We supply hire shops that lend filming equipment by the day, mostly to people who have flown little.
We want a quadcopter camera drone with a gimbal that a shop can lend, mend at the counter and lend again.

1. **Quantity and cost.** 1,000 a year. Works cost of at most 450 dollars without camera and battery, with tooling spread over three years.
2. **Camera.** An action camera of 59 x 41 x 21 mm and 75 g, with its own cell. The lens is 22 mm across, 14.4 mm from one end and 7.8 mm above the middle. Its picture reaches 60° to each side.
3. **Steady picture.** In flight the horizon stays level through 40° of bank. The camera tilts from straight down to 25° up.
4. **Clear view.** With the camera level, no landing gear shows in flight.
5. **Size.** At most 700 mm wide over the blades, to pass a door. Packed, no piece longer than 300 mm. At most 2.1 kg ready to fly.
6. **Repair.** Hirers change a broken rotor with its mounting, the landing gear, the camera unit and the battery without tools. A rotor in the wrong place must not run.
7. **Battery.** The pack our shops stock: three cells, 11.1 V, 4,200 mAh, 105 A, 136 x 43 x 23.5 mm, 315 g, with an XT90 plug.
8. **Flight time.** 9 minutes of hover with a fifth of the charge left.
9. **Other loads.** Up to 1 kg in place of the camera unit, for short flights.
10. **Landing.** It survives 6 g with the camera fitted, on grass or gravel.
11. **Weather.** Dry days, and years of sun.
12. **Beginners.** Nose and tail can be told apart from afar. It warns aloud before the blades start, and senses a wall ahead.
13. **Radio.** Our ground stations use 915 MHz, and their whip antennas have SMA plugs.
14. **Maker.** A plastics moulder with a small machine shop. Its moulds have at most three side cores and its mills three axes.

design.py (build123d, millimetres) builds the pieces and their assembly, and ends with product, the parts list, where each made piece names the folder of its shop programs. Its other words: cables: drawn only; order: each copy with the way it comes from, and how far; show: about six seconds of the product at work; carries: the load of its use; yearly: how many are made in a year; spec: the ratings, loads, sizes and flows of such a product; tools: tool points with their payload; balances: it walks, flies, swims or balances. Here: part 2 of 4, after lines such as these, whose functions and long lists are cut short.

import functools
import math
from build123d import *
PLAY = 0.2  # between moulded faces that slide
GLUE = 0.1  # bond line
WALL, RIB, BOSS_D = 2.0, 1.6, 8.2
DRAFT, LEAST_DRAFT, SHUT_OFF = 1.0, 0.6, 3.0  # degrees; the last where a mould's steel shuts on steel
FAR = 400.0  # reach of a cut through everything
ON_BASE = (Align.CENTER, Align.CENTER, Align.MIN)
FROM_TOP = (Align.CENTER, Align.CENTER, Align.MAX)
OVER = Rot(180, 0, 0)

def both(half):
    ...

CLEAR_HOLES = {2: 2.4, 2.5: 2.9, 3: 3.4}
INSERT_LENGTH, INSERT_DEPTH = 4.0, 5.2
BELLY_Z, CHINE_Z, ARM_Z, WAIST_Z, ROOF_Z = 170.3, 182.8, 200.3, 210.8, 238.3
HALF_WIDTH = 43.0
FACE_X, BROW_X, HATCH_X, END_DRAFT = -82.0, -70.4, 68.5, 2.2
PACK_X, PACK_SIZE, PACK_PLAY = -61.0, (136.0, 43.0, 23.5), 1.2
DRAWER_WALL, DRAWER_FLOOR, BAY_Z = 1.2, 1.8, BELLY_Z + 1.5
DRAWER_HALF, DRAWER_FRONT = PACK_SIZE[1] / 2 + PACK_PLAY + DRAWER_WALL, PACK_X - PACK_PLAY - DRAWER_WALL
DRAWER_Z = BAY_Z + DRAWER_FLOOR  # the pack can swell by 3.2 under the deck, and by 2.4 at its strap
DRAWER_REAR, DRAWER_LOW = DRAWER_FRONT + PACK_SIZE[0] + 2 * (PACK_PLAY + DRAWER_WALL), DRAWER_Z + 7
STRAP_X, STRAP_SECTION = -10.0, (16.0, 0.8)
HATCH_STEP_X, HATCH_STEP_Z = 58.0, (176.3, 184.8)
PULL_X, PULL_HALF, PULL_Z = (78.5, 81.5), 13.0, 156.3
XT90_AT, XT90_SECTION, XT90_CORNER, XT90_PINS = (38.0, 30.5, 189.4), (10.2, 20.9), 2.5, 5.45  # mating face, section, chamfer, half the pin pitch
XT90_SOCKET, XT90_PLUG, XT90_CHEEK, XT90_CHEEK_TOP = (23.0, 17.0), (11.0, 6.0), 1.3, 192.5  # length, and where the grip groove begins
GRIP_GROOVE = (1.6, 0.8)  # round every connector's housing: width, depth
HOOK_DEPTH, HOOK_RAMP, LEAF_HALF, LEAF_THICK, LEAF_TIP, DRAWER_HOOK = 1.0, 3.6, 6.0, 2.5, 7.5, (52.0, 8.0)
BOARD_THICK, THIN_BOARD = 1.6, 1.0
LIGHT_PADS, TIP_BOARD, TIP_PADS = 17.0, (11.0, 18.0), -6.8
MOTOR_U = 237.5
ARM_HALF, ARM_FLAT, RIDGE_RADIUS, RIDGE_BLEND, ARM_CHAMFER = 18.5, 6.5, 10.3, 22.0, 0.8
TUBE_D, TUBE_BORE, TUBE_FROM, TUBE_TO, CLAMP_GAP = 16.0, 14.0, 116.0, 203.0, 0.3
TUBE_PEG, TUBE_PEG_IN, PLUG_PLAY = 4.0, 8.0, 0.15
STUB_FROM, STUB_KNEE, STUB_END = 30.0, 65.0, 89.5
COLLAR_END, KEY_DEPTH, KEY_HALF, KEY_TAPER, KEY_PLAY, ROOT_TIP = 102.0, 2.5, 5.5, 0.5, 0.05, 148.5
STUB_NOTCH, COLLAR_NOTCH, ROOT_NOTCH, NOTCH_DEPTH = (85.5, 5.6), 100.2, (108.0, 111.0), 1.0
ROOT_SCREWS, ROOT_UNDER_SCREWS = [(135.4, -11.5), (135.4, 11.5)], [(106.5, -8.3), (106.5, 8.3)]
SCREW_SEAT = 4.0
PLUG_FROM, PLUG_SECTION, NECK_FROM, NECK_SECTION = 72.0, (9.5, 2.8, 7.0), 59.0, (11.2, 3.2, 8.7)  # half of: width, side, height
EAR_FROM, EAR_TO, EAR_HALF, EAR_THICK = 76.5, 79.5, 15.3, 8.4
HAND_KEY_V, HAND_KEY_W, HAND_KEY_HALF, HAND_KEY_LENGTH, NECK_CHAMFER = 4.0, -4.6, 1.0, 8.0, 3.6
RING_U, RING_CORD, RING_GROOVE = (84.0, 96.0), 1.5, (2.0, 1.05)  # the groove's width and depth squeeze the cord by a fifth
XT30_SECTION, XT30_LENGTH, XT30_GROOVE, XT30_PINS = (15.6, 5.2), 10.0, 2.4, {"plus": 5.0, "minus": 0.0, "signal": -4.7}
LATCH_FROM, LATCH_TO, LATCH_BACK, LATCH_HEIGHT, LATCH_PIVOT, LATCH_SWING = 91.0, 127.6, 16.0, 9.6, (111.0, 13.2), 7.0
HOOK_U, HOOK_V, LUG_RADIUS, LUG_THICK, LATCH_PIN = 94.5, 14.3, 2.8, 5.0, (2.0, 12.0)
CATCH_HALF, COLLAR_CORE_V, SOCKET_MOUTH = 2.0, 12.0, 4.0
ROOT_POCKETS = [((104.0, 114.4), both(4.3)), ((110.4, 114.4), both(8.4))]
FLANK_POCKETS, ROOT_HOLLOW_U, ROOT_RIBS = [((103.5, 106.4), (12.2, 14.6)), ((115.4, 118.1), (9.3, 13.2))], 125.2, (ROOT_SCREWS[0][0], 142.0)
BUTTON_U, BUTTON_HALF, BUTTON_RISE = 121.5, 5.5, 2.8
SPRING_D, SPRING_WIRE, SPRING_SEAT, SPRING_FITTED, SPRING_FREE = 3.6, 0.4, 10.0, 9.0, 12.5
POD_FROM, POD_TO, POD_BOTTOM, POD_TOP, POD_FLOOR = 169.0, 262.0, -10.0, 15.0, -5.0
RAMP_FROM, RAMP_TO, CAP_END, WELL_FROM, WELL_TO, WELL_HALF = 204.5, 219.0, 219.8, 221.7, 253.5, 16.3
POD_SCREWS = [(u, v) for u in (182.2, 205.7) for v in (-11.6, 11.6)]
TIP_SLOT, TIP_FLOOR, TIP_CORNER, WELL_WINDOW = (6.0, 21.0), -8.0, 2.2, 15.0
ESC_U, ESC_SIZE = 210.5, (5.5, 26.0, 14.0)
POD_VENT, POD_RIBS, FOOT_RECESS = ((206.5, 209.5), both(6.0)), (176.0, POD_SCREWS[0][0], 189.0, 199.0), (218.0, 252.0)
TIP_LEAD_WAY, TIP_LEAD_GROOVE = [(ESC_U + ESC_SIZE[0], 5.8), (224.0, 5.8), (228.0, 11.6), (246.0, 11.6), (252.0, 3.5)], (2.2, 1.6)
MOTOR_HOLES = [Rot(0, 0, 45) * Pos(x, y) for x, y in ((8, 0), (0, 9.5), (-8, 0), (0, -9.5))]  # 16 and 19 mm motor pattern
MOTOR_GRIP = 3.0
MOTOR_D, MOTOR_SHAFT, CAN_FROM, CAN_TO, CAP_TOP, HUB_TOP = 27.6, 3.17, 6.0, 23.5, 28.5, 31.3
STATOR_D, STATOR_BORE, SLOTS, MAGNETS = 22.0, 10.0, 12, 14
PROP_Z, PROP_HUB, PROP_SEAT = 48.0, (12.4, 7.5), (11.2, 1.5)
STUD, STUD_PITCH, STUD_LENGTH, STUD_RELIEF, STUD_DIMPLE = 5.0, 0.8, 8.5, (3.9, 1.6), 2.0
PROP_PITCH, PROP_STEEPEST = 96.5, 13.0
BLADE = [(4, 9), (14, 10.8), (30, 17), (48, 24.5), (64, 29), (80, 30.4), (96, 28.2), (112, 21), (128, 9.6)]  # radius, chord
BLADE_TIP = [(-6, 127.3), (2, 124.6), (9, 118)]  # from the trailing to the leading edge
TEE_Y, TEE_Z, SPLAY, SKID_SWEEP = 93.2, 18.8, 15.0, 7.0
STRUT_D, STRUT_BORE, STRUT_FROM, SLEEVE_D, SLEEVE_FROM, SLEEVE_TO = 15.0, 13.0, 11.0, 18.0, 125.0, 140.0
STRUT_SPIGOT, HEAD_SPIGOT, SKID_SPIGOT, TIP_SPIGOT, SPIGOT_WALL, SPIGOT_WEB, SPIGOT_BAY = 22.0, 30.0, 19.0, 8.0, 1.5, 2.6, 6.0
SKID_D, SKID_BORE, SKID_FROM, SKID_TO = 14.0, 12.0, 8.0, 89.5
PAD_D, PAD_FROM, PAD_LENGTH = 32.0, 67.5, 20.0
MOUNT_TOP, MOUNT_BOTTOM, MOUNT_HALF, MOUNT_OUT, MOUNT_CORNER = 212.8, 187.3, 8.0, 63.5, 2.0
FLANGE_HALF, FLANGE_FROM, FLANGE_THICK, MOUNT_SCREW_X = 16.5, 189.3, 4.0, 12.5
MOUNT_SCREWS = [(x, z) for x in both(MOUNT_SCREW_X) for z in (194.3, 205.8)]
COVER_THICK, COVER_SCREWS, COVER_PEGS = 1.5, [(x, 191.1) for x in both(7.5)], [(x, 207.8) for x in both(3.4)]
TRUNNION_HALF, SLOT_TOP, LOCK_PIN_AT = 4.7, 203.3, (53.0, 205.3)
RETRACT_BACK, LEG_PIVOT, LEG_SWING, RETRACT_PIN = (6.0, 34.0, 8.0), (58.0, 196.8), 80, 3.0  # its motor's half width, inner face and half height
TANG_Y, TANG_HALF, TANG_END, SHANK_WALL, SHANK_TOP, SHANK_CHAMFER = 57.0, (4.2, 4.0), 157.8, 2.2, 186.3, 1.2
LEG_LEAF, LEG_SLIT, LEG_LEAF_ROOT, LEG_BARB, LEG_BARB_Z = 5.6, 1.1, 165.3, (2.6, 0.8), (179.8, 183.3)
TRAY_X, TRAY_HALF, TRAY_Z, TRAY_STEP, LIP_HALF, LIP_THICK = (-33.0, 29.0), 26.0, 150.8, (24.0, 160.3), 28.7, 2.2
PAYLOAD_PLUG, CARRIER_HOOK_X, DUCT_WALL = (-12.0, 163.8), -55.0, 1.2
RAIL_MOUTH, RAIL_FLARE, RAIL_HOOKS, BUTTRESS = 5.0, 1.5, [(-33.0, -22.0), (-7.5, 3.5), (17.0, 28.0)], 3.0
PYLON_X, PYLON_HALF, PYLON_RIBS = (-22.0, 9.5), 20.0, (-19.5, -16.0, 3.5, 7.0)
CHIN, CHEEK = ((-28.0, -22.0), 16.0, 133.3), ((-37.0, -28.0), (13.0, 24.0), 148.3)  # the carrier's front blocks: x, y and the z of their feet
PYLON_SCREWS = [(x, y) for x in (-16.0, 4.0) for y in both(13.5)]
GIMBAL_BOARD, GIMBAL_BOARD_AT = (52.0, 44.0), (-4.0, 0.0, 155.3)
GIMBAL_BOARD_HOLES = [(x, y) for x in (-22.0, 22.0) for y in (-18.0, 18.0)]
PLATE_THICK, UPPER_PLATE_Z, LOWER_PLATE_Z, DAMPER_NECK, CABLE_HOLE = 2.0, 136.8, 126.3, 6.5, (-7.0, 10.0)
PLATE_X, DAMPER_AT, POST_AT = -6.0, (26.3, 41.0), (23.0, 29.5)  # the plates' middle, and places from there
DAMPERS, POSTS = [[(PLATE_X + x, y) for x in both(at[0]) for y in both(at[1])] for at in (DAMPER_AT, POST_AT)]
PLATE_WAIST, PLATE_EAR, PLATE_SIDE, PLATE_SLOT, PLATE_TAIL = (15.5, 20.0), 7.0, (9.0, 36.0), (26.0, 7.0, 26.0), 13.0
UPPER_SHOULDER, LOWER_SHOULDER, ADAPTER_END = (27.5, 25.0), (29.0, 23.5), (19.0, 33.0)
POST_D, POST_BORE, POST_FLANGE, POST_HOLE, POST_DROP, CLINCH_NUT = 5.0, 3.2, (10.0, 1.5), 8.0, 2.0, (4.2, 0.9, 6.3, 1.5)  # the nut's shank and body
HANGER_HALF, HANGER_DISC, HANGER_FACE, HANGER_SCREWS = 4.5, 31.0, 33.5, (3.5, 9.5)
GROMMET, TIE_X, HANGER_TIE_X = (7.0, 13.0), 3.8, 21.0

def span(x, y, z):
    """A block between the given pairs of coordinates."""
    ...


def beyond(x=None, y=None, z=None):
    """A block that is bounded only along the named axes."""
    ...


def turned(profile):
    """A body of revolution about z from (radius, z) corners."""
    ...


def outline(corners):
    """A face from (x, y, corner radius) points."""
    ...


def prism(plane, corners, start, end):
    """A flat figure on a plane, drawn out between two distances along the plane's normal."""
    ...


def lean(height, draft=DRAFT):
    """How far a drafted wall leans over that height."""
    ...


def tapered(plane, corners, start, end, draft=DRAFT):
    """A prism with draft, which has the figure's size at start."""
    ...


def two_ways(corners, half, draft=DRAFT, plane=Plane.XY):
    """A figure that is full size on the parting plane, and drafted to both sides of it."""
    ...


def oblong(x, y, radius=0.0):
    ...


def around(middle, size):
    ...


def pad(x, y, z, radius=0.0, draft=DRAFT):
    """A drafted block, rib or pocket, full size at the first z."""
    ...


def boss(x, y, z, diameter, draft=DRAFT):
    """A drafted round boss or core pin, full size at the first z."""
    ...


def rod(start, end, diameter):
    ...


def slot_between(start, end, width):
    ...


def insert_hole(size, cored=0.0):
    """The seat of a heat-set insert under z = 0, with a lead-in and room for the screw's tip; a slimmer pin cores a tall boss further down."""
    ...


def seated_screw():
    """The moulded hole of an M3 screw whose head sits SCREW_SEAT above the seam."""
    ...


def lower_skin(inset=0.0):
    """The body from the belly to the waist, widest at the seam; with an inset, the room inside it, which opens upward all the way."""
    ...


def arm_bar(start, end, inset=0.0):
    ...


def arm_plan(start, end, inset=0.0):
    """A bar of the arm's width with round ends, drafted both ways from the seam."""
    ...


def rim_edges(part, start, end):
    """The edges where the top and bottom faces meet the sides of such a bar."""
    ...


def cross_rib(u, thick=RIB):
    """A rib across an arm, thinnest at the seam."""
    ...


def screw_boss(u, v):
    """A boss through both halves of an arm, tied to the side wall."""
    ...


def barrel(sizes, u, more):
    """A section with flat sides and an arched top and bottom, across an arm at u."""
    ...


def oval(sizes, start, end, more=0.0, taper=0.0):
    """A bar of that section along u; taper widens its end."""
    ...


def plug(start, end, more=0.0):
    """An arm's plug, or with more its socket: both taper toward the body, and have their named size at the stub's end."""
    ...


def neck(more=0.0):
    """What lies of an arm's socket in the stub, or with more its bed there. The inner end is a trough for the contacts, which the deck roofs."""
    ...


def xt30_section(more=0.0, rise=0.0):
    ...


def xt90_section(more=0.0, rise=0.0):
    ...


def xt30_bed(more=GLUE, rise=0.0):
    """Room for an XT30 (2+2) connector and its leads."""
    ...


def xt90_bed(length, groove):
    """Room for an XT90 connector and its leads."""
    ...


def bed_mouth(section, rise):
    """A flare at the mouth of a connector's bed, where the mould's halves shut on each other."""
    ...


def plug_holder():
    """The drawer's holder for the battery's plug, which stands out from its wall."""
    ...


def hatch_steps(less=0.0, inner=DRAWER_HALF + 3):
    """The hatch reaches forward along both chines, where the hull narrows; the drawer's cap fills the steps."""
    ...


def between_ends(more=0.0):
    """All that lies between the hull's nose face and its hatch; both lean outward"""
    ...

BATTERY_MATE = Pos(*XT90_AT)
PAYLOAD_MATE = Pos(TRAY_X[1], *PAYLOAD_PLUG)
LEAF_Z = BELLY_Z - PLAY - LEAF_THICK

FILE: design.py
def catch_leaf(root, hook, way):
    """A leaf under the belly whose barb, with its ramp along way, springs into a window there; a fingernail on the step at the tip frees it."""
    top, crest, tip = BELLY_Z - PLAY, BELLY_Z + HOOK_DEPTH, hook - LEAF_TIP
    side = [(root, top), (tip + 2.5, top), (tip + 2.5, LEAF_Z), (tip, LEAF_Z), (tip, LEAF_Z - RIB), (tip + 4.5, LEAF_Z - RIB), (tip + 4.5, LEAF_Z), (root, LEAF_Z)]
    barb = [(hook, top), (hook, crest), (hook + way * HOOK_RAMP / 4, crest), (hook + way * HOOK_RAMP, top)]
    with BuildPart() as leaf:
        add([prism(Plane.XZ, figure, *both(LEAF_HALF)) for figure in (side, barb)])
    return leaf.part


def drawer_openings():
    """The window through which the mould's steel forms the catch, the way of the pack's leads round its end, a notch over the plug's holder, and the plug's bed."""
    (hook_x, hook_y), (x, y, _) = DRAWER_HOOK, XT90_AT
    return [pad((hook_x - LEAF_TIP - PLAY, HATCH_X + 2), around(hook_y, 2 * (LEAF_HALF + PLAY)), (LEAF_Z, DRAWER_Z + 1), draft=-SHUT_OFF),
            pad((HATCH_X - 2, DRAWER_REAR + PLAY), both(DRAWER_HALF + PLAY), (DRAWER_LOW, ARM_Z), draft=-SHUT_OFF),
            pad((x, x + XT90_PLUG[0] + 1.8), (DRAWER_HALF - 3, y + XT90_SECTION[0]), (XT90_CHEEK_TOP, ARM_Z + 1), draft=-SHUT_OFF),
            BATTERY_MATE * (xt90_bed(*XT90_PLUG) + bed_mouth(xt90_section, 2))]


def drawer_vents(reach=FAR):
    """The cooling air leaves here."""
    return [Solid.extrude(Plane.YZ.offset(PULL_X[1] - 2) * Pos(y, sum(HATCH_STEP_Z) / 2 - 3) * slot_between((-5, 0), (5, 0), 4), (reach, 0, 0)) for y in both(9)]


def make_battery_drawer():
    (hook_x, hook_y), (strap, thick), top = DRAWER_HOOK, STRAP_SECTION, ARM_Z - PLAY
    inside, rear = DRAWER_HALF - DRAWER_WALL, DRAWER_REAR - DRAWER_WALL
    with BuildPart() as hatch:
        add(beyond(x=(0, FAR), z=(BELLY_Z, top)))
        add(between_ends(PLAY), mode=Mode.SUBTRACT)
        add(hatch_steps(PLAY))
    with BuildPart() as cap:
        add(lower_skin())
        add(lower_skin(WALL), mode=Mode.SUBTRACT)
        add(hatch.part, mode=Mode.INTERSECT)
        add(drawer_vents(), mode=Mode.SUBTRACT)
    with BuildPart() as drawer:
        add(pad((DRAWER_FRONT, DRAWER_REAR), both(DRAWER_HALF), (top, BAY_Z), 2.2, LEAST_DRAFT) & between_ends(PLAY))
        add(pad((HATCH_STEP_X, DRAWER_REAR), both(DRAWER_HALF - 0.3), (BAY_Z, DRAWER_LOW), 2.2, LEAST_DRAFT))
        add(lower_skin(0.5), mode=Mode.INTERSECT)
        add(plug_holder())
        add(pad((PACK_X - PACK_PLAY, rear), both(inside), (top, DRAWER_Z), 1.0, LEAST_DRAFT), mode=Mode.SUBTRACT)
        with Locations((STRAP_X, 0, BAY_Z)):  # the strap runs under the floor, sunk flush
            slit = inside - lean(top - DRAWER_Z, LEAST_DRAFT)
            Box(strap + 1, 2 * slit, thick, align=ON_BASE, mode=Mode.SUBTRACT)
            add([span(both(strap / 2 + 0.5), (s * (PACK_SIZE[1] / 2 - 0.3), s * slit), (0, DRAWER_FLOOR)) for s in (1, -1)], mode=Mode.SUBTRACT)
        add(cap.part)
        add(drawer_openings(), mode=Mode.SUBTRACT)
        with Locations((0, hook_y)):
            add(catch_leaf(HATCH_X + 6, hook_x, -1))
            add(span((HATCH_X + 2.3, HATCH_X + 6), both(LEAF_HALF), (BELLY_Z - 1, BELLY_Z + 1)))
        add(pad(PULL_X, both(PULL_HALF), (BELLY_Z, PULL_Z), 1))  # two fingers pull the plug apart here
    return drawer.part


def make_battery_strap():
    """Round the pack and the drawer's floor."""
    (width, thick), half = STRAP_SECTION, PACK_SIZE[1] / 2
    low, high = BAY_Z + thick, DRAWER_Z + PACK_SIZE[2]

    def loop(more):
        corners = [(half + more, high + more, 2 + more), (-half - more, high + more, 2 + more), (-half - more, low - more, more), (half + more, low - more, more)]
        return prism(Plane.YZ, corners, STRAP_X - width / 2, STRAP_X + width / 2)
    with BuildPart() as strap:
        add(loop(thick))
        add(loop(0), mode=Mode.SUBTRACT)
    return strap.part


# ---------------------------------------------------------------- arms

@functools.cache
def root_skin():
    """Collar and root as one."""
    with BuildPart() as skin:
        add(arm_bar(STUB_END, ROOT_TIP + 1))
        add(arm_plan(0, ROOT_TIP), mode=Mode.INTERSECT)
        chamfer(rim_edges(skin.part, 0, ROOT_TIP), ARM_CHAMFER)
    return skin.part


def key_tongue(more=0.0):
    """The step in the seam: it lets the arm in only the right way up, and its taper takes up the twist as the arm goes home."""
    half = [(COLLAR_END + 1, KEY_HALF + more), (COLLAR_END, KEY_HALF + more), (COLLAR_END - KEY_DEPTH - 4 * more, KEY_HALF - KEY_TAPER + more / 5)]
    return prism(Plane.XY, half + [(u, -v) for u, v in reversed(half)], PLUG_SECTION[1], 20)


def hand_key(hand, more=0.0):
    """A rib in the socket, or with more its groove in the plug. It stops an arm of the other hand before the contacts meet."""
    return span((PLUG_FROM - 1, PLUG_FROM + HAND_KEY_LENGTH + more), [hand * HAND_KEY_V + v for v in both(HAND_KEY_HALF + more)], (-PLUG_SECTION[2] - 0.3, HAND_KEY_W + more))


def lip_notches(corners):
    """Notches in the lips above both latches, from corners of u and depth."""
    return [prism(Plane.XY, [(u, s * (ARM_HALF - depth)) for u, depth in corners], 0, FAR) for s in (1, -1)]


def socket_bore(more=0.0):
    """What the side core forms in an arm's socket; its flared mouth eases the O-rings in."""
    mouth = COLLAR_END - SOCKET_MOUTH
    return plug(PLUG_FROM - PLAY, mouth, PLUG_PLAY + more) + oval(PLUG_SECTION, mouth, COLLAR_END + 1, PLUG_PLAY + more + lean(mouth - STUB_END, LEAST_DRAFT), 0.8)


def latch_room(side, reach=ARM_HALF + 1):
    """The room for a latch in the collar, before its catch stands in it."""
    return tapered(Plane.XZ, oblong((LATCH_FROM - 0.4, COLLAR_END + 1), both(LATCH_HEIGHT / 2 + PLAY)), -side * COLLAR_CORE_V, -side * reach, -DRAFT)


def arm_socket(hand):
    ledge, side = LATCH_BACK - PLAY, NECK_SECTION[0]
    catch = [(HOOK_U + PLAY, COLLAR_CORE_V - 1), (HOOK_U + PLAY, ledge), (COLLAR_END - 4, ledge), (COLLAR_END, HOOK_V - 0.5), (COLLAR_END, COLLAR_CORE_V - 1)]
    corner = [(NECK_FROM - 1, side - NECK_CHAMFER - 1), (NECK_FROM + NECK_CHAMFER + 1, side + 1), (NECK_FROM - 1, side + 1)]  # the battery's plug slides past here
    with BuildPart() as socket:
        add(root_skin())
        add(beyond(x=(0, COLLAR_END)), mode=Mode.INTERSECT)
        add(key_tongue(KEY_PLAY), mode=Mode.SUBTRACT)
        add(lip_notches([(COLLAR_NOTCH, 0), (COLLAR_END, NOTCH_DEPTH), (COLLAR_END, 0)]), mode=Mode.SUBTRACT)
        add(neck())
        add([prism(Plane.XY, [(u, s * v) for u, v in corner], -FAR, FAR) for s in (1, -1)], mode=Mode.SUBTRACT)
        add(two_ways(oblong((EAR_FROM, EAR_TO), both(EAR_HALF)), EAR_THICK / 2))
        add([latch_room(s) for s in (1, -1)], mode=Mode.SUBTRACT)
        add([prism(Plane.XY, [(u, s * v) for u, v in catch], *both(CATCH_HALF)) for s in (1, -1)])
        add(socket_bore(), mode=Mode.SUBTRACT)
        add(hand_key(hand))
        add(Pos(PLUG_FROM - PLAY) * Rot(0, 0, 180) * xt30_bed(PLAY, 2), mode=Mode.SUBTRACT)  # the contacts float on the rib and follow the plug
        add(pad((NECK_FROM + RIB, PLUG_FROM - WALL), both(5.5), (-NECK_SECTION[2] - 1, -XT30_SECTION[1] / 2 - WALL), 1), mode=Mode.SUBTRACT)
    return socket.part


def make_arm_socket():
    return arm_socket(1)


def make_anticlockwise_arm_socket():
    return arm_socket(-1)


def ring_seat(u):
    """The floor of an O-ring's groove in the plug."""
    section = Face(barrel(PLUG_SECTION, u, -RING_GROOVE[1]))
    return section.fillet_2d(1.0, section.vertices())


def make_plug_ring():
    """As it lies in its groove, before the socket squeezes it."""
    way = ring_seat(0).outer_wire().offset_2d(RING_CORD / 2)
    with BuildPart() as ring:
        with BuildSketch(Plane(way @ 0, z_dir=way % 0)):
            Circle(RING_CORD / 2)
        sweep(path=way)
    return ring.part


def latch_pocket(side):
    """A latch's room in the root: the lever rests on its floor at both ends of its swing."""
    (pivot_u, pivot_v), swing, out = LATCH_PIVOT, math.radians(LATCH_SWING), ARM_HALF + 1
    floor = pivot_v + (LATCH_BACK - pivot_v) * math.cos(swing) - (LATCH_TO - pivot_u) * math.sin(swing)
    pocket = [(COLLAR_END - 1, out), (COLLAR_END - 1, LATCH_BACK), (pivot_u - 5, LATCH_BACK), (pivot_u - 4, LATCH_BACK - PLAY), (pivot_u, LATCH_BACK - PLAY),
              (LATCH_TO - 2, floor), (LATCH_TO + 0.8, floor), (LATCH_TO + 0.8, out)]  # 1.6 of wall stays outside the pin
    return two_ways([(u, side * v) for u, v in pocket], LATCH_HEIGHT / 2 + PLAY)


@functools.cache
def root_hollows():
    """What is cored out of both halves of a root. The tube lies on the ribs that stay."""
    with BuildPart() as hollows:
        add(two_ways(oblong((ROOT_HOLLOW_U, ROOT_TIP), both(ARM_HALF)), RIDGE_RADIUS))
        add([two_ways(oblong((BUTTON_U, LATCH_TO + 0.8 + RIB), (s * (COLLAR_CORE_V + 0.3), s * 2 * ARM_HALF)), 2 * RIDGE_RADIUS, -DRAFT) for s in (1, -1)], mode=Mode.SUBTRACT)
        add([cross_rib(u) for u in ROOT_RIBS], mode=Mode.SUBTRACT)
        add([screw_boss(u, v) for u, v in ROOT_SCREWS], mode=Mode.SUBTRACT)
        for u, v in ROOT_POCKETS + [(u, (s * v0, s * v1)) for u, (v0, v1) in FLANK_POCKETS for s in (1, -1)]:
            add(two_ways(oblong(u, v, 0.8), RIDGE_RADIUS))
        add(arm_bar(STUB_END, ROOT_TIP, WALL), mode=Mode.INTERSECT)
        add(arm_plan(0, ROOT_TIP, WALL), mode=Mode.INTERSECT)
    return hollows.part


@functools.cache
def root_whole():
    """Both halves of an arm's root, with the oval plug, the tube's bed and the latches' pockets."""
    (pivot_u, pivot_v), hollow_from = LATCH_PIVOT, PLUG_FROM + XT30_LENGTH + 1
    with BuildPart() as root:
        add(root_skin())
        add(beyond(x=(0, COLLAR_END)) - key_tongue(), mode=Mode.SUBTRACT)
        add(plug(PLUG_FROM + 0.8, COLLAR_END))
        add(oval(PLUG_SECTION, PLUG_FROM, PLUG_FROM + 0.8, -0.8, 0.8 - lean(STUB_END - PLUG_FROM - 0.8, LEAST_DRAFT)))
        for u in RING_U:
            start = u - RING_GROOVE[0] / 2
            add(oval(PLUG_SECTION, start, start + RING_GROOVE[0], 1) - Solid.extrude(ring_seat(start), (RING_GROOVE[0], 0, 0)), mode=Mode.SUBTRACT)
        add(Pos(PLUG_FROM) * xt30_bed(), mode=Mode.SUBTRACT)
        add(lip_notches([(u, depth) for u, depth in zip(ROOT_NOTCH + ROOT_NOTCH[::-1], (-1, -1, NOTCH_DEPTH, NOTCH_DEPTH))]), mode=Mode.SUBTRACT)
        add(oval(PLUG_SECTION, hollow_from, COLLAR_END + 0.4, -RING_GROOVE[1] - RIB), mode=Mode.SUBTRACT)
        add(span((COLLAR_END, TUBE_FROM + 1), both(4.2), both(3)), mode=Mode.SUBTRACT)  # for the leads
        add(root_hollows(), mode=Mode.SUBTRACT)
        add(rod((TUBE_FROM, 0, 0), (ROOT_TIP + 1, 0, 0), TUBE_D), mode=Mode.SUBTRACT)
        for s in (1, -1):
            add(latch_pocket(s), mode=Mode.SUBTRACT)
            add(rod((pivot_u, s * pivot_v, -LUG_THICK / 2 - PLAY), (pivot_u, s * pivot_v, LUG_THICK / 2 + PLAY), 2 * LUG_RADIUS + 2 * PLAY), mode=Mode.SUBTRACT)
            add(span((pivot_u - LUG_RADIUS - PLAY, pivot_u + LUG_RADIUS + PLAY), (s * pivot_v, s * ARM_HALF), both(LUG_THICK / 2 + PLAY)), mode=Mode.SUBTRACT)
            add(rod((pivot_u, s * pivot_v, -RIDGE_RADIUS), (pivot_u, s * pivot_v, LATCH_PIN[1] - ARM_FLAT), LATCH_PIN[0]), mode=Mode.SUBTRACT)
            add(rod((BUTTON_U, s * SPRING_SEAT, 0), (BUTTON_U, s * LATCH_BACK, 0), SPRING_D + 0.8), mode=Mode.SUBTRACT)
        add(beyond(x=(TUBE_FROM - 2, FAR), z=both(CLAMP_GAP / 2)), mode=Mode.SUBTRACT)
    return root.part


ROOT_CLAMP_PLACES = [Pos(u, v) for u, v in ROOT_SCREWS]
ROOT_UNDER_PLACES = [Pos(u, v) * OVER for u, v in ROOT_UNDER_SCREWS]
POD_SCREW_PLACES = [Pos(u, v) for u, v in POD_SCREWS]
HEAD_SEAT, BELOW_GAP = Pos(0, 0, SCREW_SEAT), Pos(0, 0, -CLAMP_GAP / 2)


def make_root_top():
    with BuildPart() as half:
        add(root_whole())
        add(beyond(z=(0, FAR)), mode=Mode.INTERSECT)
        add([place * seated_screw() for place in ROOT_CLAMP_PLACES], mode=Mode.SUBTRACT)
        add([place * insert_hole(3) for place in ROOT_UNDER_PLACES], mode=Mode.SUBTRACT)
    return half.part


def tube_peg(u):
    """It stands in a hole in the tube's underside, keeps the motor upright, and holds the tube even if the clamp slackens."""
    r, foot, tip = (TUBE_PEG - GLUE) / 2, -TUBE_D / 2 - 1, 0.8 - TUBE_BORE / 2
    return Pos(u) * turned([(0, foot), (r, foot), (r, tip - 0.4), (r - 0.4, tip), (0, tip)])


def root_bottom(hand):
    with BuildPart() as half:
        add(root_whole())
        add(tube_peg(TUBE_FROM + TUBE_PEG_IN))
        add(beyond(z=(-FAR, 0)), mode=Mode.INTERSECT)
        add(hand_key(hand, 0.3), mode=Mode.SUBTRACT)
        add([place * BELOW_GAP * insert_hole(3) for place in ROOT_CLAMP_PLACES], mode=Mode.SUBTRACT)
        add([place * seated_screw() for place in ROOT_UNDER_PLACES], mode=Mode.SUBTRACT)
    return half.part


def make_root_bottom():
    return root_bottom(1)


def make_anticlockwise_root_bottom():
    return root_bottom(-1)


def spring_pocket(start):
    return rod((BUTTON_U, start, 0), (BUTTON_U, SPRING_SEAT + SPRING_FITTED, 0), SPRING_D + 0.8)


def make_latch():
    pivot_u, pivot_v = LATCH_PIVOT
    bar = [(LATCH_FROM, ARM_HALF), (LATCH_FROM, LATCH_BACK + 0.3), (HOOK_U - 0.7, HOOK_V), (HOOK_U, HOOK_V), (HOOK_U, LATCH_BACK), (LATCH_TO, LATCH_BACK), (LATCH_TO, ARM_HALF)]
    with BuildPart() as latch:
        with BuildSketch():
            add(outline([(u, v, 0) for u, v in bar]))
            with BuildLine():
                button = ThreePointArc((BUTTON_U - BUTTON_HALF, ARM_HALF), (BUTTON_U, ARM_HALF + BUTTON_RISE), (BUTTON_U + BUTTON_HALF, ARM_HALF))
                Line(button @ 1, button @ 0)
            make_face()
        extrude(amount=LATCH_HEIGHT / 2)
        draft(latch.faces().filter_by(lambda face: abs(face.normal_at().Z) < 0.5), Plane.XY, DRAFT)
        mirror(about=Plane.XY)
        with Locations((pivot_u, pivot_v)):
            Cylinder(LUG_RADIUS, LUG_THICK)
            Box(2 * LUG_RADIUS - 0.8, LUG_RADIUS + 1, LUG_THICK, align=(Align.CENTER, Align.MIN, Align.CENTER))
            Cylinder(LATCH_PIN[0] / 2 + GLUE, LUG_THICK, mode=Mode.SUBTRACT)
        add(spring_pocket(SPRING_SEAT), mode=Mode.SUBTRACT)
    return latch.part


def sleeve(outer, bore, length):
    with BuildPart() as tube:
        with BuildSketch():
            Circle(outer / 2)
            Circle(bore / 2, mode=Mode.SUBTRACT)
        extrude(amount=length)
    return tube.part


def make_latch_spring():
    return sleeve(SPRING_D, SPRING_D - 2 * SPRING_WIRE, SPRING_FITTED)

def make_arm_tube():
    length = TUBE_TO - TUBE_FROM
    with BuildPart() as tube:
        add(Rot(0, 90, 0) * sleeve(TUBE_D, TUBE_BORE, length))
        add([rod((u, 0, 0), (u, 0, -TUBE_D), TUBE_PEG) for u in (TUBE_PEG_IN, length - TUBE_PEG_IN)], mode=Mode.SUBTRACT)
    return tube.part


@functools.cache
def pod_skin(inset=0.0):
    """Pod and cap as one; with an inset, the room inside them."""
    top, flat, shift = POD_TOP - inset, ARM_FLAT - inset, inset / 4
    side = [(POD_FROM - 1, POD_BOTTOM + 1.5 * inset), (POD_TO + 1, POD_BOTTOM + 1.5 * inset), (POD_TO + 1, top), (RAMP_TO + shift, top), (RAMP_FROM + shift, flat), (RAMP_FROM + shift, 0), (POD_FROM - 1, 0)]
    with BuildPart() as pod:
        add(prism(Plane.XZ, side, *both(ARM_HALF + 1)))
        add(arm_bar(POD_FROM - 1, RAMP_TO, inset) - beyond(z=(-FAR, -1)))
        add(arm_plan(POD_FROM, POD_TO, inset), mode=Mode.INTERSECT)
        if not inset:
            chamfer([e for e in rim_edges(pod.part, POD_FROM, POD_TO) if e.center().Z > 0], ARM_CHAMFER)
    return pod.part


def short_of_well(gap=0.0, draft=-LEAST_DRAFT):
    """All that lies inboard of the well's wall; the wall's face and the cap's end lean away from each other."""
    end = CAP_END - gap
    return prism(Plane.XZ, [(0, POD_FLOOR), (end, POD_FLOOR), (end, 0), (end - math.copysign(lean(30, abs(draft)), draft), 30), (0, 30)], *both(FAR))


@functools.cache
def pod_whole():
    """Pod and cap as one, cored out between the ribs that carry the tube, and round the speed controller."""
    esc_end = ESC_U + ESC_SIZE[0] + GLUE
    with BuildPart() as hollows:
        add(pod_skin(WALL))
        add(beyond(x=(0, esc_end)) + short_of_well(), mode=Mode.INTERSECT)
        add([cross_rib(u) for u in (*POD_RIBS, TUBE_TO + RIB / 2)], mode=Mode.SUBTRACT)
        add([screw_boss(u, v) for u, v in POD_SCREWS], mode=Mode.SUBTRACT)
        add([pad(around(ESC_U + ESC_SIZE[0] / 2 + 1, RIB), (s * (ESC_SIZE[1] / 2 + 0.3), s * ARM_HALF), (-1, POD_BOTTOM), draft=-DRAFT) for s in (1, -1)], mode=Mode.SUBTRACT)
    with BuildPart() as pod:
        add(pod_skin())
        add(hollows.part, mode=Mode.SUBTRACT)
        add(rod((POD_FROM - 1, 0, 0), (TUBE_TO, 0, 0), TUBE_D), mode=Mode.SUBTRACT)
        add(two_ways(oblong((TUBE_TO - 1, TUBE_TO + 3), both(6.0)), 4), mode=Mode.SUBTRACT)  # for the leads
    return pod.part


def well(inset=0.0):
    """The motor's well, whose wall has its named size at the rim."""
    with BuildPart() as room:
        with BuildSketch(Plane.XY.offset(POD_TOP)):
            with Locations((POD_TO - ARM_HALF, 0)):
                Circle(WELL_HALF - inset)
                Rectangle(POD_TO - ARM_HALF - WELL_FROM - inset, 2 * (WELL_HALF - inset), align=(Align.MAX, Align.CENTER))
        extrude(amount=POD_FLOOR - POD_TOP, taper=DRAFT)
    return room.part


def well_window():
    """The arch in the well's wall. The mould's steel reaches it through the floor, which leaves a vent there."""
    half, (start, end) = WELL_WINDOW / 2, (CAP_END - 0.5, WELL_FROM + 0.8)
    slant = lean(half - POD_BOTTOM + 1, SHUT_OFF)
    with BuildPart() as window:
        add(rod((start - 2, 0, 0), (end + 2, 0, 0), WELL_WINDOW) - beyond(z=(-FAR, 0)))
        add(pad((start - 2, end + 2), both(half), (0, POD_BOTTOM - 1), draft=-SHUT_OFF))
        add(prism(Plane.XZ, [(start, half), (end, half), (end + slant, POD_BOTTOM - 1), (start - slant, POD_BOTTOM - 1)], *both(FAR)) + span((start, end), both(FAR), (0, FAR)), mode=Mode.INTERSECT)
    return window.part


def tip_rib(more, reach=POD_TO + 1):
    """The strip of the tip lens that shows through the pod's wall."""
    half, top = TIP_SLOT[0] / 2 + more, TIP_FLOOR + TIP_SLOT[1] + more
    return prism(Plane.YZ, [(v, w, TIP_CORNER) for v, w in ((-half, TIP_FLOOR), (half, TIP_FLOOR), (half, top), (-half, top))], POD_TO - 4, reach)


MOTOR_PLACE = Pos(MOTOR_U, 0, POD_FLOOR)
MOTOR_SCREW_PLACES = [MOTOR_PLACE * hole * OVER * Pos(0, 0, MOTOR_GRIP) for hole in MOTOR_HOLES]


def make_pod():
    recess_z = POD_FLOOR - MOTOR_GRIP
    with BuildPart() as pod:
        add(pod_whole())
        add(short_of_well() - beyond(z=(-FAR, -CLAMP_GAP / 2)), mode=Mode.SUBTRACT)
        add(tube_peg(TUBE_TO - TUBE_PEG_IN))
        add(well(), mode=Mode.SUBTRACT)
        add(tip_rib(GLUE), mode=Mode.SUBTRACT)
        add(span((POD_TO - 7, POD_TO - 2.6), both(TIP_SLOT[0] / 2 + GLUE), (TIP_FLOOR, POD_FLOOR)), mode=Mode.SUBTRACT)
        # The propeller's wash goes down the well, through its wall, over the speed controller and out of the floor
        add(well_window(), mode=Mode.SUBTRACT)
        add(pad(*POD_VENT, (POD_BOTTOM, POD_FLOOR), 1), mode=Mode.SUBTRACT)
        add(span(FOOT_RECESS, both(FAR), (POD_BOTTOM - 1, recess_z)) & arm_plan(POD_FROM, POD_TO, WALL), mode=Mode.SUBTRACT)  # the motor's screw heads lie in here
        for start, end in zip(TIP_LEAD_WAY[1:], TIP_LEAD_WAY[2:]):  # the motor's base overhangs this groove, which keeps the tip light's lead from the can
            extrude(Plane.XY.offset(POD_FLOOR) * slot_between(start, end, TIP_LEAD_GROOVE[0]), amount=-TIP_LEAD_GROOVE[1], mode=Mode.SUBTRACT)
        add(rod((MOTOR_U, 0, POD_BOTTOM), (MOTOR_U, 0, 0), 7), mode=Mode.SUBTRACT)
        add([place * BELOW_GAP * insert_hole(3, -POD_BOTTOM - WALL) for place in POD_SCREW_PLACES], mode=Mode.SUBTRACT)
        add([place * rod((0, 0, 0), (0, 0, -MOTOR_GRIP), CLEAR_HOLES[3]) for place in MOTOR_SCREW_PLACES], mode=Mode.SUBTRACT)
    return pod.part


def make_pod_cap():
    with BuildPart() as cap:
        add(pod_whole())
        add(short_of_well(GLUE, END_DRAFT) - beyond(z=(-FAR, CLAMP_GAP / 2)), mode=Mode.INTERSECT)
        add([place * seated_screw() for place in POD_SCREW_PLACES], mode=Mode.SUBTRACT)
    return cap.part


TIP_BOARD_PLACE = Pos(WELL_TO + 1, 0, POD_FLOOR + TIP_BOARD[1] / 2) * Rot(0, 90, 0) * Rot(0, 0, 90)


def make_tip_lens():
    board_half, board_top = TIP_BOARD[0] / 2, POD_FLOOR + TIP_BOARD[1]
    with BuildPart() as lens:
        add(well(GLUE))
        add(tapered(Plane.YZ, oblong(both(ARM_HALF), (POD_FLOOR, POD_TOP)), WELL_TO, POD_TO, LEAST_DRAFT), mode=Mode.INTERSECT)
        add([tip_rib(0) & arm_plan(POD_FROM, POD_TO + PLAY), span((WELL_TO, POD_TO - 3), both(TIP_SLOT[0] / 2), (POD_FLOOR, POD_FLOOR + 1))])
        add(span((WELL_TO - 1, WELL_TO + 1 + THIN_BOARD), both(board_half + GLUE), (POD_FLOOR - 1, board_top + GLUE)), mode=Mode.SUBTRACT)
        add(span((WELL_TO, WELL_TO + 3.6), both(board_half - 0.9), (POD_FLOOR + 1.1, board_top - 0.6)), mode=Mode.SUBTRACT)
        add(tapered(Plane.YZ, oblong(both(1.4), (POD_FLOOR + 1.5, board_top - 2), 1), WELL_TO + 3, POD_TO - WALL), mode=Mode.SUBTRACT)
    return lens.part


# ---------------------------------------------------------------- rotors

def wound_stator(start, height):
    """Twelve teeth on a ring."""
    with BuildPart() as stator:
        with BuildSketch(Plane.XY.offset(start)):
            Circle(STATOR_D / 2)
            Circle(STATOR_D / 2 - 0.8, mode=Mode.SUBTRACT)
            with PolarLocations(STATOR_D / 2, SLOTS, 180 / SLOTS):
                Rectangle(3, 1.3, mode=Mode.SUBTRACT)
            with PolarLocations(8.3, SLOTS):
                Rectangle(4.6, 1.4)
            Circle(STATOR_BORE / 2 + 1.3)
            Circle(STATOR_BORE / 2, mode=Mode.SUBTRACT)
        extrude(amount=height)
    return stator.part


def winding(start, height):
    """A coil round each tooth, linked under the stack."""
    with BuildPart() as coil:
        with BuildSketch(Plane.YZ.offset(6.6)):
            with Locations((0, start + height / 2)):
                RectangleRounded(3.2, height + 2, 1)
                Rectangle(1.4, height, mode=Mode.SUBTRACT)
        extrude(amount=3.3)
    with BuildPart() as copper:
        with PolarLocations(0, SLOTS):
            add(coil.part)
        add(Pos(0, 0, start - 0.9) * sleeve(15.4, 13.8, 0.7))
    return copper.part


def magnet_can(diameter, start, end, stack, height):
    """The steel ring of a bell with its fourteen magnets."""
    with BuildPart() as can:
        add(Pos(0, 0, start) * sleeve(diameter, diameter - 2, end - start))
        with BuildSketch(Plane.XY.offset(stack)):
            with PolarLocations((STATOR_D + diameter) / 4, MAGNETS):
                Rectangle((diameter - STATOR_D) / 2 - 0.7, 3.6)
        extrude(amount=height)
    return can.part


STACK, BEARING = (8.0, 13.5), (7.94, 3.57)  # the stator's foot and height; R2-5 bearing
BEARING_Z = (1.2, STACK[0] + STACK[1] - BEARING[1])


def make_motor_base():
    seat, top = BEARING[0] / 2, sum(STACK)
    with BuildPart() as base:
        add(turned([(seat, 0), (11.5, 0), (MOTOR_D / 2, 4), (MOTOR_D / 2, 5.3), (STATOR_BORE / 2, 5.3), (STATOR_BORE / 2, top), (seat, top), (seat, BEARING_Z[1]),
                    (3, BEARING_Z[1]), (3, BEARING_Z[0] + BEARING[1]), (seat, BEARING_Z[0] + BEARING[1])]))
        add([hole * rod((0, 0, 0), (0, 0, 4.5), 3) for hole in MOTOR_HOLES], mode=Mode.SUBTRACT)
        add(span((-MOTOR_D, -9), both(4.2), (0, 6)), mode=Mode.SUBTRACT)
    return base.part


def make_motor_stator():
    return wound_stator(*STACK)


def make_motor_winding():
    return winding(*STACK)


def make_motor_bearing():
    return sleeve(BEARING[0], MOTOR_SHAFT + 0.03, BEARING[1])


def make_motor_can():
    return magnet_can(MOTOR_D, CAN_FROM, CAN_TO, *STACK)


def make_motor_cap():
    r, bore = MOTOR_D / 2, MOTOR_SHAFT / 2
    with BuildPart() as cap:
        add(turned([(r - 1, CAN_TO), (r, CAN_TO), (r, CAN_TO + 0.6), (10, CAP_TOP), (4, CAP_TOP), (4, HUB_TOP), (bore, HUB_TOP), (bore, CAN_TO - 1), (4, CAN_TO - 1), (4, CAN_TO + 0.6), (r - 1, CAN_TO + 0.6)]))
        with BuildSketch(Plane.XY.offset(CAN_TO)):
            with PolarLocations(11.5, 4, 45):
                Circle(5.8)
            Circle(r - 1.2, mode=Mode.INTERSECT)
        extrude(amount=10, mode=Mode.SUBTRACT)
        with Locations((0, 0, CAP_TOP)):
            with PolarLocations(7.5, 4):
                Hole(0.7, 2)
        add(rod((0, 0, CAP_TOP + 1.3), (5, 0, CAP_TOP + 1.3), 1.6), mode=Mode.SUBTRACT)
    return cap.part


def motor_shaft():
    """Above the motor's cap it carries the propeller, on a seat with a threaded stud."""
    r, stud, seat, relief = MOTOR_SHAFT / 2, STUD / 2, PROP_SEAT[0] / 2, STUD_RELIEF[0] / 2
    under, groove, top = PROP_Z - PROP_SEAT[1], PROP_Z + STUD_RELIEF[1], PROP_Z + STUD_LENGTH
    return turned([(0, 0), (r, 0), (r, 0.5), (2.6, 0.5), (2.6, 1.1), (r, 1.1), (r, HUB_TOP), (stud, HUB_TOP), (stud, under), (seat, under), (seat, PROP_Z),
                   (relief, PROP_Z), (relief, groove), (stud, groove), (stud, top - 0.5), (stud - 0.5, top), (0, top)])


def make_motor_shaft():
    """A clockwise rotor's drag would undo a right-hand thread, so this one is left-hand. A dimple in the stud's end tells it from the other."""
    r, top = STUD_DIMPLE / 2, PROP_Z + STUD_LENGTH
    with BuildPart() as marked:
        add(motor_shaft())
        add(turned([(0, top), (r, top), (0, top - r)]), mode=Mode.SUBTRACT)
    return marked.part


def make_anticlockwise_motor_shaft():
    return motor_shaft()


def drilled(diameter, depth):
    """A hole up from z = 0, with the drill's point."""
    return turned([(0, 0), (diameter / 2, 0), (diameter / 2, depth), (0, depth + 0.3 * diameter)])


def propeller(hand):
    """Two blades along y; hand 1 lifts when it turns clockwise, seen from above."""
    with BuildPart() as blade:
        for radius, chord in BLADE:
            angle = min(math.degrees(math.atan(PROP_PITCH / (2 * math.pi * radius))), PROP_STEEPEST)
            thick = 3.0 - radius / 64
            with BuildSketch(Plane.XZ.offset(-radius)):
                Ellipse(chord / 2, thick / 2, rotation=hand * angle)
        loft()
        with BuildSketch():
            with BuildLine():
                tip = ThreePointArc(*[(hand * x, y) for x, y in BLADE_TIP])
                Polyline(tip @ 1, (hand * 20, 140), (hand * -20, 140), tip @ 0)
            make_face()
        extrude(amount=10, both=True, mode=Mode.SUBTRACT)
    with BuildPart() as prop:
        Cylinder(PROP_HUB[0] / 2, PROP_HUB[1])
        with PolarLocations(0, 2):
            add(blade.part)
        Hole(STUD / 2)  # the thread of a moulded-in nut, which is drawn as part of the hub
    return prop.part


def make_clockwise_propeller():
    return propeller(1)  # two of the four are mirrored, so that all four lift and their torques cancel


def make_anticlockwise_propeller():
    return propeller(-1)


# ---------------------------------------------------------------- legs

STRUT_PLACE = Pos(0, TEE_Y, TEE_Z) * Rot(SPLAY, 0, 0)
SKID_WAYS = [Rot(0, 0, -s * SKID_SWEEP) * Rot(0, s * 90, 0) for s in (1, -1)]
COVER_Y = MOUNT_OUT - COVER_THICK
COVER_PLACES = [Pos(x, MOUNT_OUT, z) * Rot(-90, 0, 0) for x, z in COVER_SCREWS]
RETRACT_PIN_PLACES = [Pos(-MOUNT_HALF, *at) * Rot(0, 90, 0) for at in (LEG_PIVOT, LOCK_PIN_AT)]


def make_retract_case():
    """Its motor drives a lead screw, whose nut swings the trunnion and locks it at both ends. They are left undrawn"""
    half, back, height = RETRACT_BACK
    side = [(HALF_WIDTH, FLANGE_FROM), (HALF_WIDTH + FLANGE_THICK, MOUNT_BOTTOM), (MOUNT_OUT - MOUNT_CORNER, MOUNT_BOTTOM), (MOUNT_OUT, MOUNT_BOTTOM + MOUNT_CORNER),
            (MOUNT_OUT, MOUNT_TOP), (HALF_WIDTH + FLANGE_THICK - 1, MOUNT_TOP), (HALF_WIDTH + FLANGE_THICK - 1, WAIST_Z), (HALF_WIDTH, WAIST_Z)]
    with BuildPart() as case:
        add(prism(Plane.XZ, oblong(both(FLANGE_HALF), (FLANGE_FROM, WAIST_Z), 1.5), -HALF_WIDTH - FLANGE_THICK, -HALF_WIDTH))
        add(prism(Plane.YZ, side, *both(MOUNT_HALF)))
        add(span(both(FAR), around(COVER_Y, 0.3), (MOUNT_BOTTOM + 7, FAR)) - span(both(MOUNT_HALF - 0.3), both(FAR), (0, MOUNT_TOP - 0.3)), mode=Mode.SUBTRACT)  # the cover's seam
        add(prism(Plane.XZ, oblong(both(half), around(ARM_Z, 2 * height), 2), -HALF_WIDTH, -back))
        add([place * rod((0, 0, 0), (0, 0, -8), 4.8) for place in COVER_PLACES])
        add(span(both(TRUNNION_HALF + 0.3), (TANG_Y - TANG_HALF[1] - 1, FAR), (0, SLOT_TOP)), mode=Mode.SUBTRACT)
        add([place * make_retract_pin() for place in RETRACT_PIN_PLACES], mode=Mode.SUBTRACT)
        add([place * retract_screw_blank() for place in COVER_PLACES], mode=Mode.SUBTRACT)
        add([rod((x, MOUNT_OUT - 0.6, z), (x, FAR, z), 1.9) for x, z in COVER_PEGS], mode=Mode.SUBTRACT)
        add([rod((x, 0, z), (x, FAR, z), CLEAR_HOLES[2.5]) for x, z in MOUNT_SCREWS], mode=Mode.SUBTRACT)
    return case.part


def make_retract_pin():
    return rod((0, 0, 0), (0, 0, 2 * MOUNT_HALF), RETRACT_PIN)


def retract_screw_blank():
    return turned([(0, 0), (1.6, 0), (1.6, -0.2), (0.8, -1), (0.8, -6), (0, -6)])


def make_retract_screw():
    with BuildPart() as screw:
        add(retract_screw_blank())
        with BuildSketch():
            RegularPolygon(0.55, 6, major_radius=False)
        extrude(amount=-0.7, mode=Mode.SUBTRACT)
    return screw.part


def tang(more=0.0):
    """The trunnion's tapered blade, or with more its socket in the leg."""
    return pad(both(TANG_HALF[0] + more), around(TANG_Y, 2 * (TANG_HALF[1] + more)), (SHANK_TOP, TANG_END), draft=LEAST_DRAFT)


def make_retract_trunnion():
    (pivot_y, pivot_z), inner, (barb_width, barb), (low, high) = LEG_PIVOT, TANG_Y - TANG_HALF[1], LEG_BARB, LEG_BARB_Z
    hub, crest = pivot_y - inner, inner - barb
    with BuildPart() as trunnion:
        add(tang())
        add(prism(Plane.YZ, [(inner, SHANK_TOP), (TANG_Y + TANG_HALF[1], SHANK_TOP), (pivot_y + hub - 0.5, pivot_z), (inner, pivot_z)], *both(TANG_HALF[0])))
        chamfer(trunnion.edges().group_by(Axis.Z)[0], 0.8)
        add(rod((-TRUNNION_HALF, *LEG_PIVOT), (TRUNNION_HALF, *LEG_PIVOT), 2 * hub))
        # The leg goes on over the barb's long ramp, and comes off over the short one with a firm pull
        add(prism(Plane.YZ, [(inner + PLAY, low), (crest, high - barb - PLAY), (crest, high - barb), (inner + PLAY, high + PLAY)], *both(barb_width / 2)))
        add(rod((-FAR, *LEG_PIVOT), (FAR, *LEG_PIVOT), RETRACT_PIN + 0.05), mode=Mode.SUBTRACT)
    return trunnion.part


def spigot(bore, start, length):
    """It is glued into a carbon tube of that bore: tapered, with a lead-in."""
    root, end = (bore - GLUE) / 2, start + length
    tip = root - lean(length, LEAST_DRAFT)
    return turned([(0, start), (root, start), (tip, end - 0.5), (tip - 0.5, end), (0, end)])


def ribbed_spigot(bore, start, length):
    """For a spigot that no core can enter: the mould's halves part along x, and leave a cross of two webs with discs along it."""
    bays = round(length / SPIGOT_BAY)
    pitch = length / bays
    with BuildPart() as part:
        add(spigot(bore, start, length))
        for k in range(bays):
            along = (start + k * pitch, start + (k + 1) * pitch - RIB)
            add([tapered(Plane.YZ, oblong((sy * SPIGOT_WEB / 2, sy * bore), along, 0.8), sx * SPIGOT_WEB / 2, sx * bore, -DRAFT) for sx in (1, -1) for sy in (1, -1)], mode=Mode.SUBTRACT)
    return part.part


def spigot_core(bore, mouth, bottom):
    """A tapered pin with a round end, whose middle lies at bottom."""
    diameter = bore - 2 * (SPIGOT_WALL + PLAY)
    end = Solid.make_sphere(diameter / 2 - lean(mouth - bottom, LEAST_DRAFT), Plane((0, 0, bottom), z_dir=(0, 0, bottom - mouth)), 0, 90)
    return boss(0, 0, (mouth, bottom), diameter, LEAST_DRAFT) + end


def make_leg_head():
    """A square shank that snaps on the trunnion's blade, with a slanted foot that plugs the strut."""
    x, y = [half + GLUE + SHANK_WALL for half in TANG_HALF]
    quarter = [(0, y), (x - SHANK_CHAMFER, y - lean(x)), (x, y - SHANK_CHAMFER)]
    half = quarter + [(a, -b) for a, b in reversed(quarter)]
    section = [(a, TANG_Y + b) for a, b in half + [(-a, b) for a, b in half[-2:0:-1]]]
    leaf_y = (TANG_Y - y - 1, TANG_Y - TANG_HALF[1] + 1)
    with BuildPart() as head:
        add(prism(Plane.XY, section, TANG_END - 10, SHANK_TOP))
        add(STRUT_PLACE * beyond(z=(0, SLEEVE_TO)), mode=Mode.SUBTRACT)
        add(STRUT_PLACE * boss(0, 0, (SLEEVE_TO, SLEEVE_TO + 1.2), STRUT_D, 30))
        add(STRUT_PLACE * OVER * ribbed_spigot(STRUT_BORE, -SLEEVE_TO, HEAD_SPIGOT))
        add(tang(GLUE), mode=Mode.SUBTRACT)
        # The inner wall is a leaf with a window for the barb; the outer wall, which a landing presses on, stays whole
        add([span((s * LEG_LEAF / 2, s * (LEG_LEAF / 2 + LEG_SLIT)), leaf_y, (LEG_LEAF_ROOT, FAR)) for s in (1, -1)], mode=Mode.SUBTRACT)
        add(span(both(LEG_BARB[0] / 2 + PLAY), leaf_y, (LEG_BARB_Z[0] - 0.5, LEG_BARB_Z[1])), mode=Mode.SUBTRACT)
    return head.part


def make_strut_sleeve():
    """It keeps the tube's end from splitting over the plug."""
    length = SLEEVE_TO - SLEEVE_FROM
    with BuildPart() as ferrule:
        add(boss(0, 0, (length, 0), SLEEVE_D, LEAST_DRAFT))
        chamfer(ferrule.edges().group_by(Axis.Z)[0], 0.5)
        add(boss(0, 0, (0, length), STRUT_D + GLUE, -LEAST_DRAFT), mode=Mode.SUBTRACT)
    return ferrule.part


def make_strut_tube():
    return sleeve(STRUT_D, STRUT_BORE, SLEEVE_TO - STRUT_FROM)


def make_tee():
    """Joins the strut, along z, to both skids."""
    with BuildPart() as tee:
        Sphere(STRUT_D / 2, arc_size2=0, align=FROM_TOP)
        add(boss(0, 0, (0, STRUT_FROM), STRUT_D, LEAST_DRAFT))
        add([place * rod((0, 0, 0), (0, 0, SKID_FROM), SKID_D) for place in SKID_WAYS])
        add([spigot(STRUT_BORE, STRUT_FROM, STRUT_SPIGOT), *[place * ribbed_spigot(SKID_BORE, SKID_FROM, SKID_SPIGOT) for place in SKID_WAYS]])
        add(spigot_core(STRUT_BORE, STRUT_FROM + STRUT_SPIGOT, 0), mode=Mode.SUBTRACT)
    return tee.part


def make_skid_tube():
    return sleeve(SKID_D, SKID_BORE, SKID_TO - SKID_FROM)


def make_skid_tip():
    with BuildPart() as tip:
        Sphere(SKID_D / 2, arc_size1=0, align=ON_BASE)
        add(OVER * spigot(SKID_BORE, 0, TIP_SPIGOT))
        add(spigot_core(SKID_BORE, -TIP_SPIGOT, 0), mode=Mode.SUBTRACT)
    return tip.part


def make_foot_pad():
    return sleeve(PAD_D, SKID_D, PAD_LENGTH)


# ---------------------------------------------------------------- payload carrier and gimbal

CARRIER_TOP, PYLON_Z = BELLY_Z - PLAY, UPPER_PLATE_Z + 2 * PLATE_THICK


def carrier_blocks(inset=0.0):
    """A tray in two steps, the pylon under it, the chin before that, and a cheek at each front corner; with an inset, the room inside them."""
    (step_half, step_z), (chin_x, chin_half, chin_z), (cheek_x, cheek_y, cheek_z) = TRAY_STEP, CHIN, CHEEK
    blocks = [(TRAY_X, both(TRAY_HALF), step_z), (TRAY_X, both(step_half), TRAY_Z), (PYLON_X, both(PYLON_HALF), PYLON_Z), ((chin_x[0], PLATE_X), both(chin_half), PYLON_Z),
              (chin_x, both(chin_half), chin_z), *[(cheek_x, sorted(s * y for y in cheek_y), cheek_z) for s in (1, -1)]]
    return [pad((x[0] + inset, x[1] - inset), (y[0] + inset, y[1] - inset), (CARRIER_TOP, z + inset), 0.6 if inset else 1.6, LEAST_DRAFT) for x, y, z in blocks]


def carrier_plug_bed():
    return PAYLOAD_MATE * Rot(0, 0, 180) * (xt30_bed(rise=5) + bed_mouth(xt30_section, 5))


def make_payload_carrier():
    (front, rear), (board_x, _, board_z), corner = TRAY_X, GIMBAL_BOARD_AT, RAIL_FLARE + LIP_HALF - TRAY_HALF
    plan = [(front + 2, -LIP_HALF), (rear - 1 - corner, -LIP_HALF), (rear - 1, corner - LIP_HALF), (rear - 1, LIP_HALF - corner), (rear - 1 - corner, LIP_HALF), (front + 2, LIP_HALF)]
    ramp = [(rear, CARRIER_TOP - LIP_THICK + 1.2), (rear, CARRIER_TOP - LIP_THICK), (rear - 3 * corner, CARRIER_TOP - LIP_THICK)]
    buttress = [(front + 1, LEAF_Z), (front - BUTTRESS, LEAF_Z), (front + 0.5, TRAY_Z + 2), (front + 1, TRAY_Z + 2)]
    with BuildPart() as lips:  # chamfered in plan and ramped beneath, to find the rails' hooks
        add(prism(Plane.XY, plan, CARRIER_TOP - LIP_THICK, CARRIER_TOP))
        add(prism(Plane.XZ, ramp, *both(FAR)), mode=Mode.SUBTRACT)
    with BuildPart() as carrier:
        add(carrier_blocks())
        add(lips.part)
        add([pad(around(x, RIB), both(PYLON_HALF + 1), (TRAY_Z + 1, PYLON_Z), draft=LEAST_DRAFT) for x in PYLON_RIBS])
        add(catch_leaf(front + 1, CARRIER_HOOK_X, 1))
        # Two ribs stiffen the leaf's root
        add([prism(Plane.XZ, buttress, *both(FAR)) & pad(both(FAR), around(y, RIB), (LEAF_Z, TRAY_Z), draft=LEAST_DRAFT) for y in both(LEAF_HALF - RIB / 2)])
        add(carrier_blocks(RIB), mode=Mode.SUBTRACT)
        # Bosses for the board and the plates, and the plug's holder
        add([boss(board_x + x, y, (board_z, TRAY_Z), 6.0, -DRAFT) for x, y in GIMBAL_BOARD_HOLES])
        add([boss(x, y, (PYLON_Z + INSERT_DEPTH, PYLON_Z), 7.4, -DRAFT) for x, y in PYLON_SCREWS])
        add(pad((rear - XT30_GROOVE - GRIP_GROOVE[0], rear - 1), (1 - TRAY_STEP[0], PAYLOAD_PLUG[0] + 9.5), (PAYLOAD_PLUG[1] + 4, TRAY_Z + 1), draft=-LEAST_DRAFT))
        add(carrier_plug_bed(), mode=Mode.SUBTRACT)
        add([Pos(board_x + x, y, board_z) * insert_hole(2) for x, y in GIMBAL_BOARD_HOLES], mode=Mode.SUBTRACT)
        add([Pos(x, y, PYLON_Z) * OVER * insert_hole(3) for x, y in PYLON_SCREWS], mode=Mode.SUBTRACT)
        add(rod((CABLE_HOLE[0], 0, PYLON_Z), (CABLE_HOLE[0], 0, PYLON_Z + RIB), CABLE_HOLE[1]), mode=Mode.SUBTRACT)
    return carrier.part


def plate_outline(quarter, tail=()):
    """A plate that is alike at front and rear, and on both sides, from the corners of one quarter; tail goes in the middle of its rear edge."""
    half = [*tail, *[(PLATE_X + x, y, r) for x, y, r in quarter], *[(PLATE_X - x, y, r) for x, y, r in reversed(quarter)]]
    return outline(half + [(x, -y, r) for x, y, r in reversed(half)])


def damper_arm(shoulder):
    """A quarter of a damper plate: its waist, a shoulder for the catch post, and an ear round the damper."""
    (waist, waist_y), (x, y), (damper_x, damper_y) = PLATE_WAIST, shoulder, DAMPER_AT
    return [(waist, waist_y, 2), (waist + 3, y, 2), (x, y, 1.5), (x, damper_y - PLATE_EAR - 1, 1.5), (damper_x + PLATE_EAR, damper_y - 4, 5),
            (damper_x + PLATE_EAR, damper_y + PLATE_EAR, PLATE_EAR - 0.5), (damper_x - 4, damper_y + PLATE_EAR, 6), (*PLATE_SIDE, 3)]


def damper_plate(figure, screws, post_hole):
    with BuildPart() as plate:
        with BuildSketch():
            add(figure)
            for places, diameter in ((DAMPERS, DAMPER_NECK), (screws, CLEAR_HOLES[3]), (POSTS, post_hole), ([(CABLE_HOLE[0], 0)], CABLE_HOLE[1])):
                with Locations(*places):
                    Circle(diameter / 2, mode=Mode.SUBTRACT)
            with Locations(*[(PLATE_X, y) for y in both(PLATE_SLOT[2])]):
                SlotOverall(*PLATE_SLOT[:2], mode=Mode.SUBTRACT)
        extrude(amount=PLATE_THICK)
    return plate.part


def make_adapter_plate():
    """It spreads the pylon's load into the upper plate, and leaves room for the grommet."""
    with BuildPart() as plate:
        with BuildSketch():
            add(plate_outline([(*PLATE_WAIST, 2), (*ADAPTER_END, 1)]))
            with Locations(*PYLON_SCREWS):
                Circle(CLEAR_HOLES[3] / 2, mode=Mode.SUBTRACT)
            with Locations((CABLE_HOLE[0], 0)):
                Circle(GROMMET[1] / 2 + 0.5, mode=Mode.SUBTRACT)
        extrude(amount=PLATE_THICK)
    return plate.part


def make_upper_plate():
    return damper_plate(plate_outline(damper_arm(UPPER_SHOULDER)), PYLON_SCREWS, CLINCH_NUT[0])


def make_lower_plate():
    tail = [(PLATE_TAIL, HANGER_HALF, 1), (PLATE_X + PLATE_WAIST[0], HANGER_HALF + 3.5, 2)]
    return damper_plate(plate_outline(damper_arm(LOWER_SHOULDER), tail), [(x, 0) for x in HANGER_SCREWS], POST_HOLE)


POST_LENGTH = UPPER_PLATE_Z - LOWER_PLATE_Z + POST_DROP + POST_FLANGE[1]


def catch_post_profile():
    bore, shank, flange, shoulder = POST_BORE / 2, POST_D / 2, POST_FLANGE[0] / 2, POST_LENGTH - POST_FLANGE[1]
    return [(shank - 0.2, 0), (shank, 0.2), (shank, shoulder), (flange, shoulder), (flange, POST_LENGTH), (bore, POST_LENGTH), (bore, 0)]


def make_catch_post():
    """It hangs clear through the lower plate, which comes down on its flange in a hard landing or if a damper tears."""
    return turned(catch_post_profile())
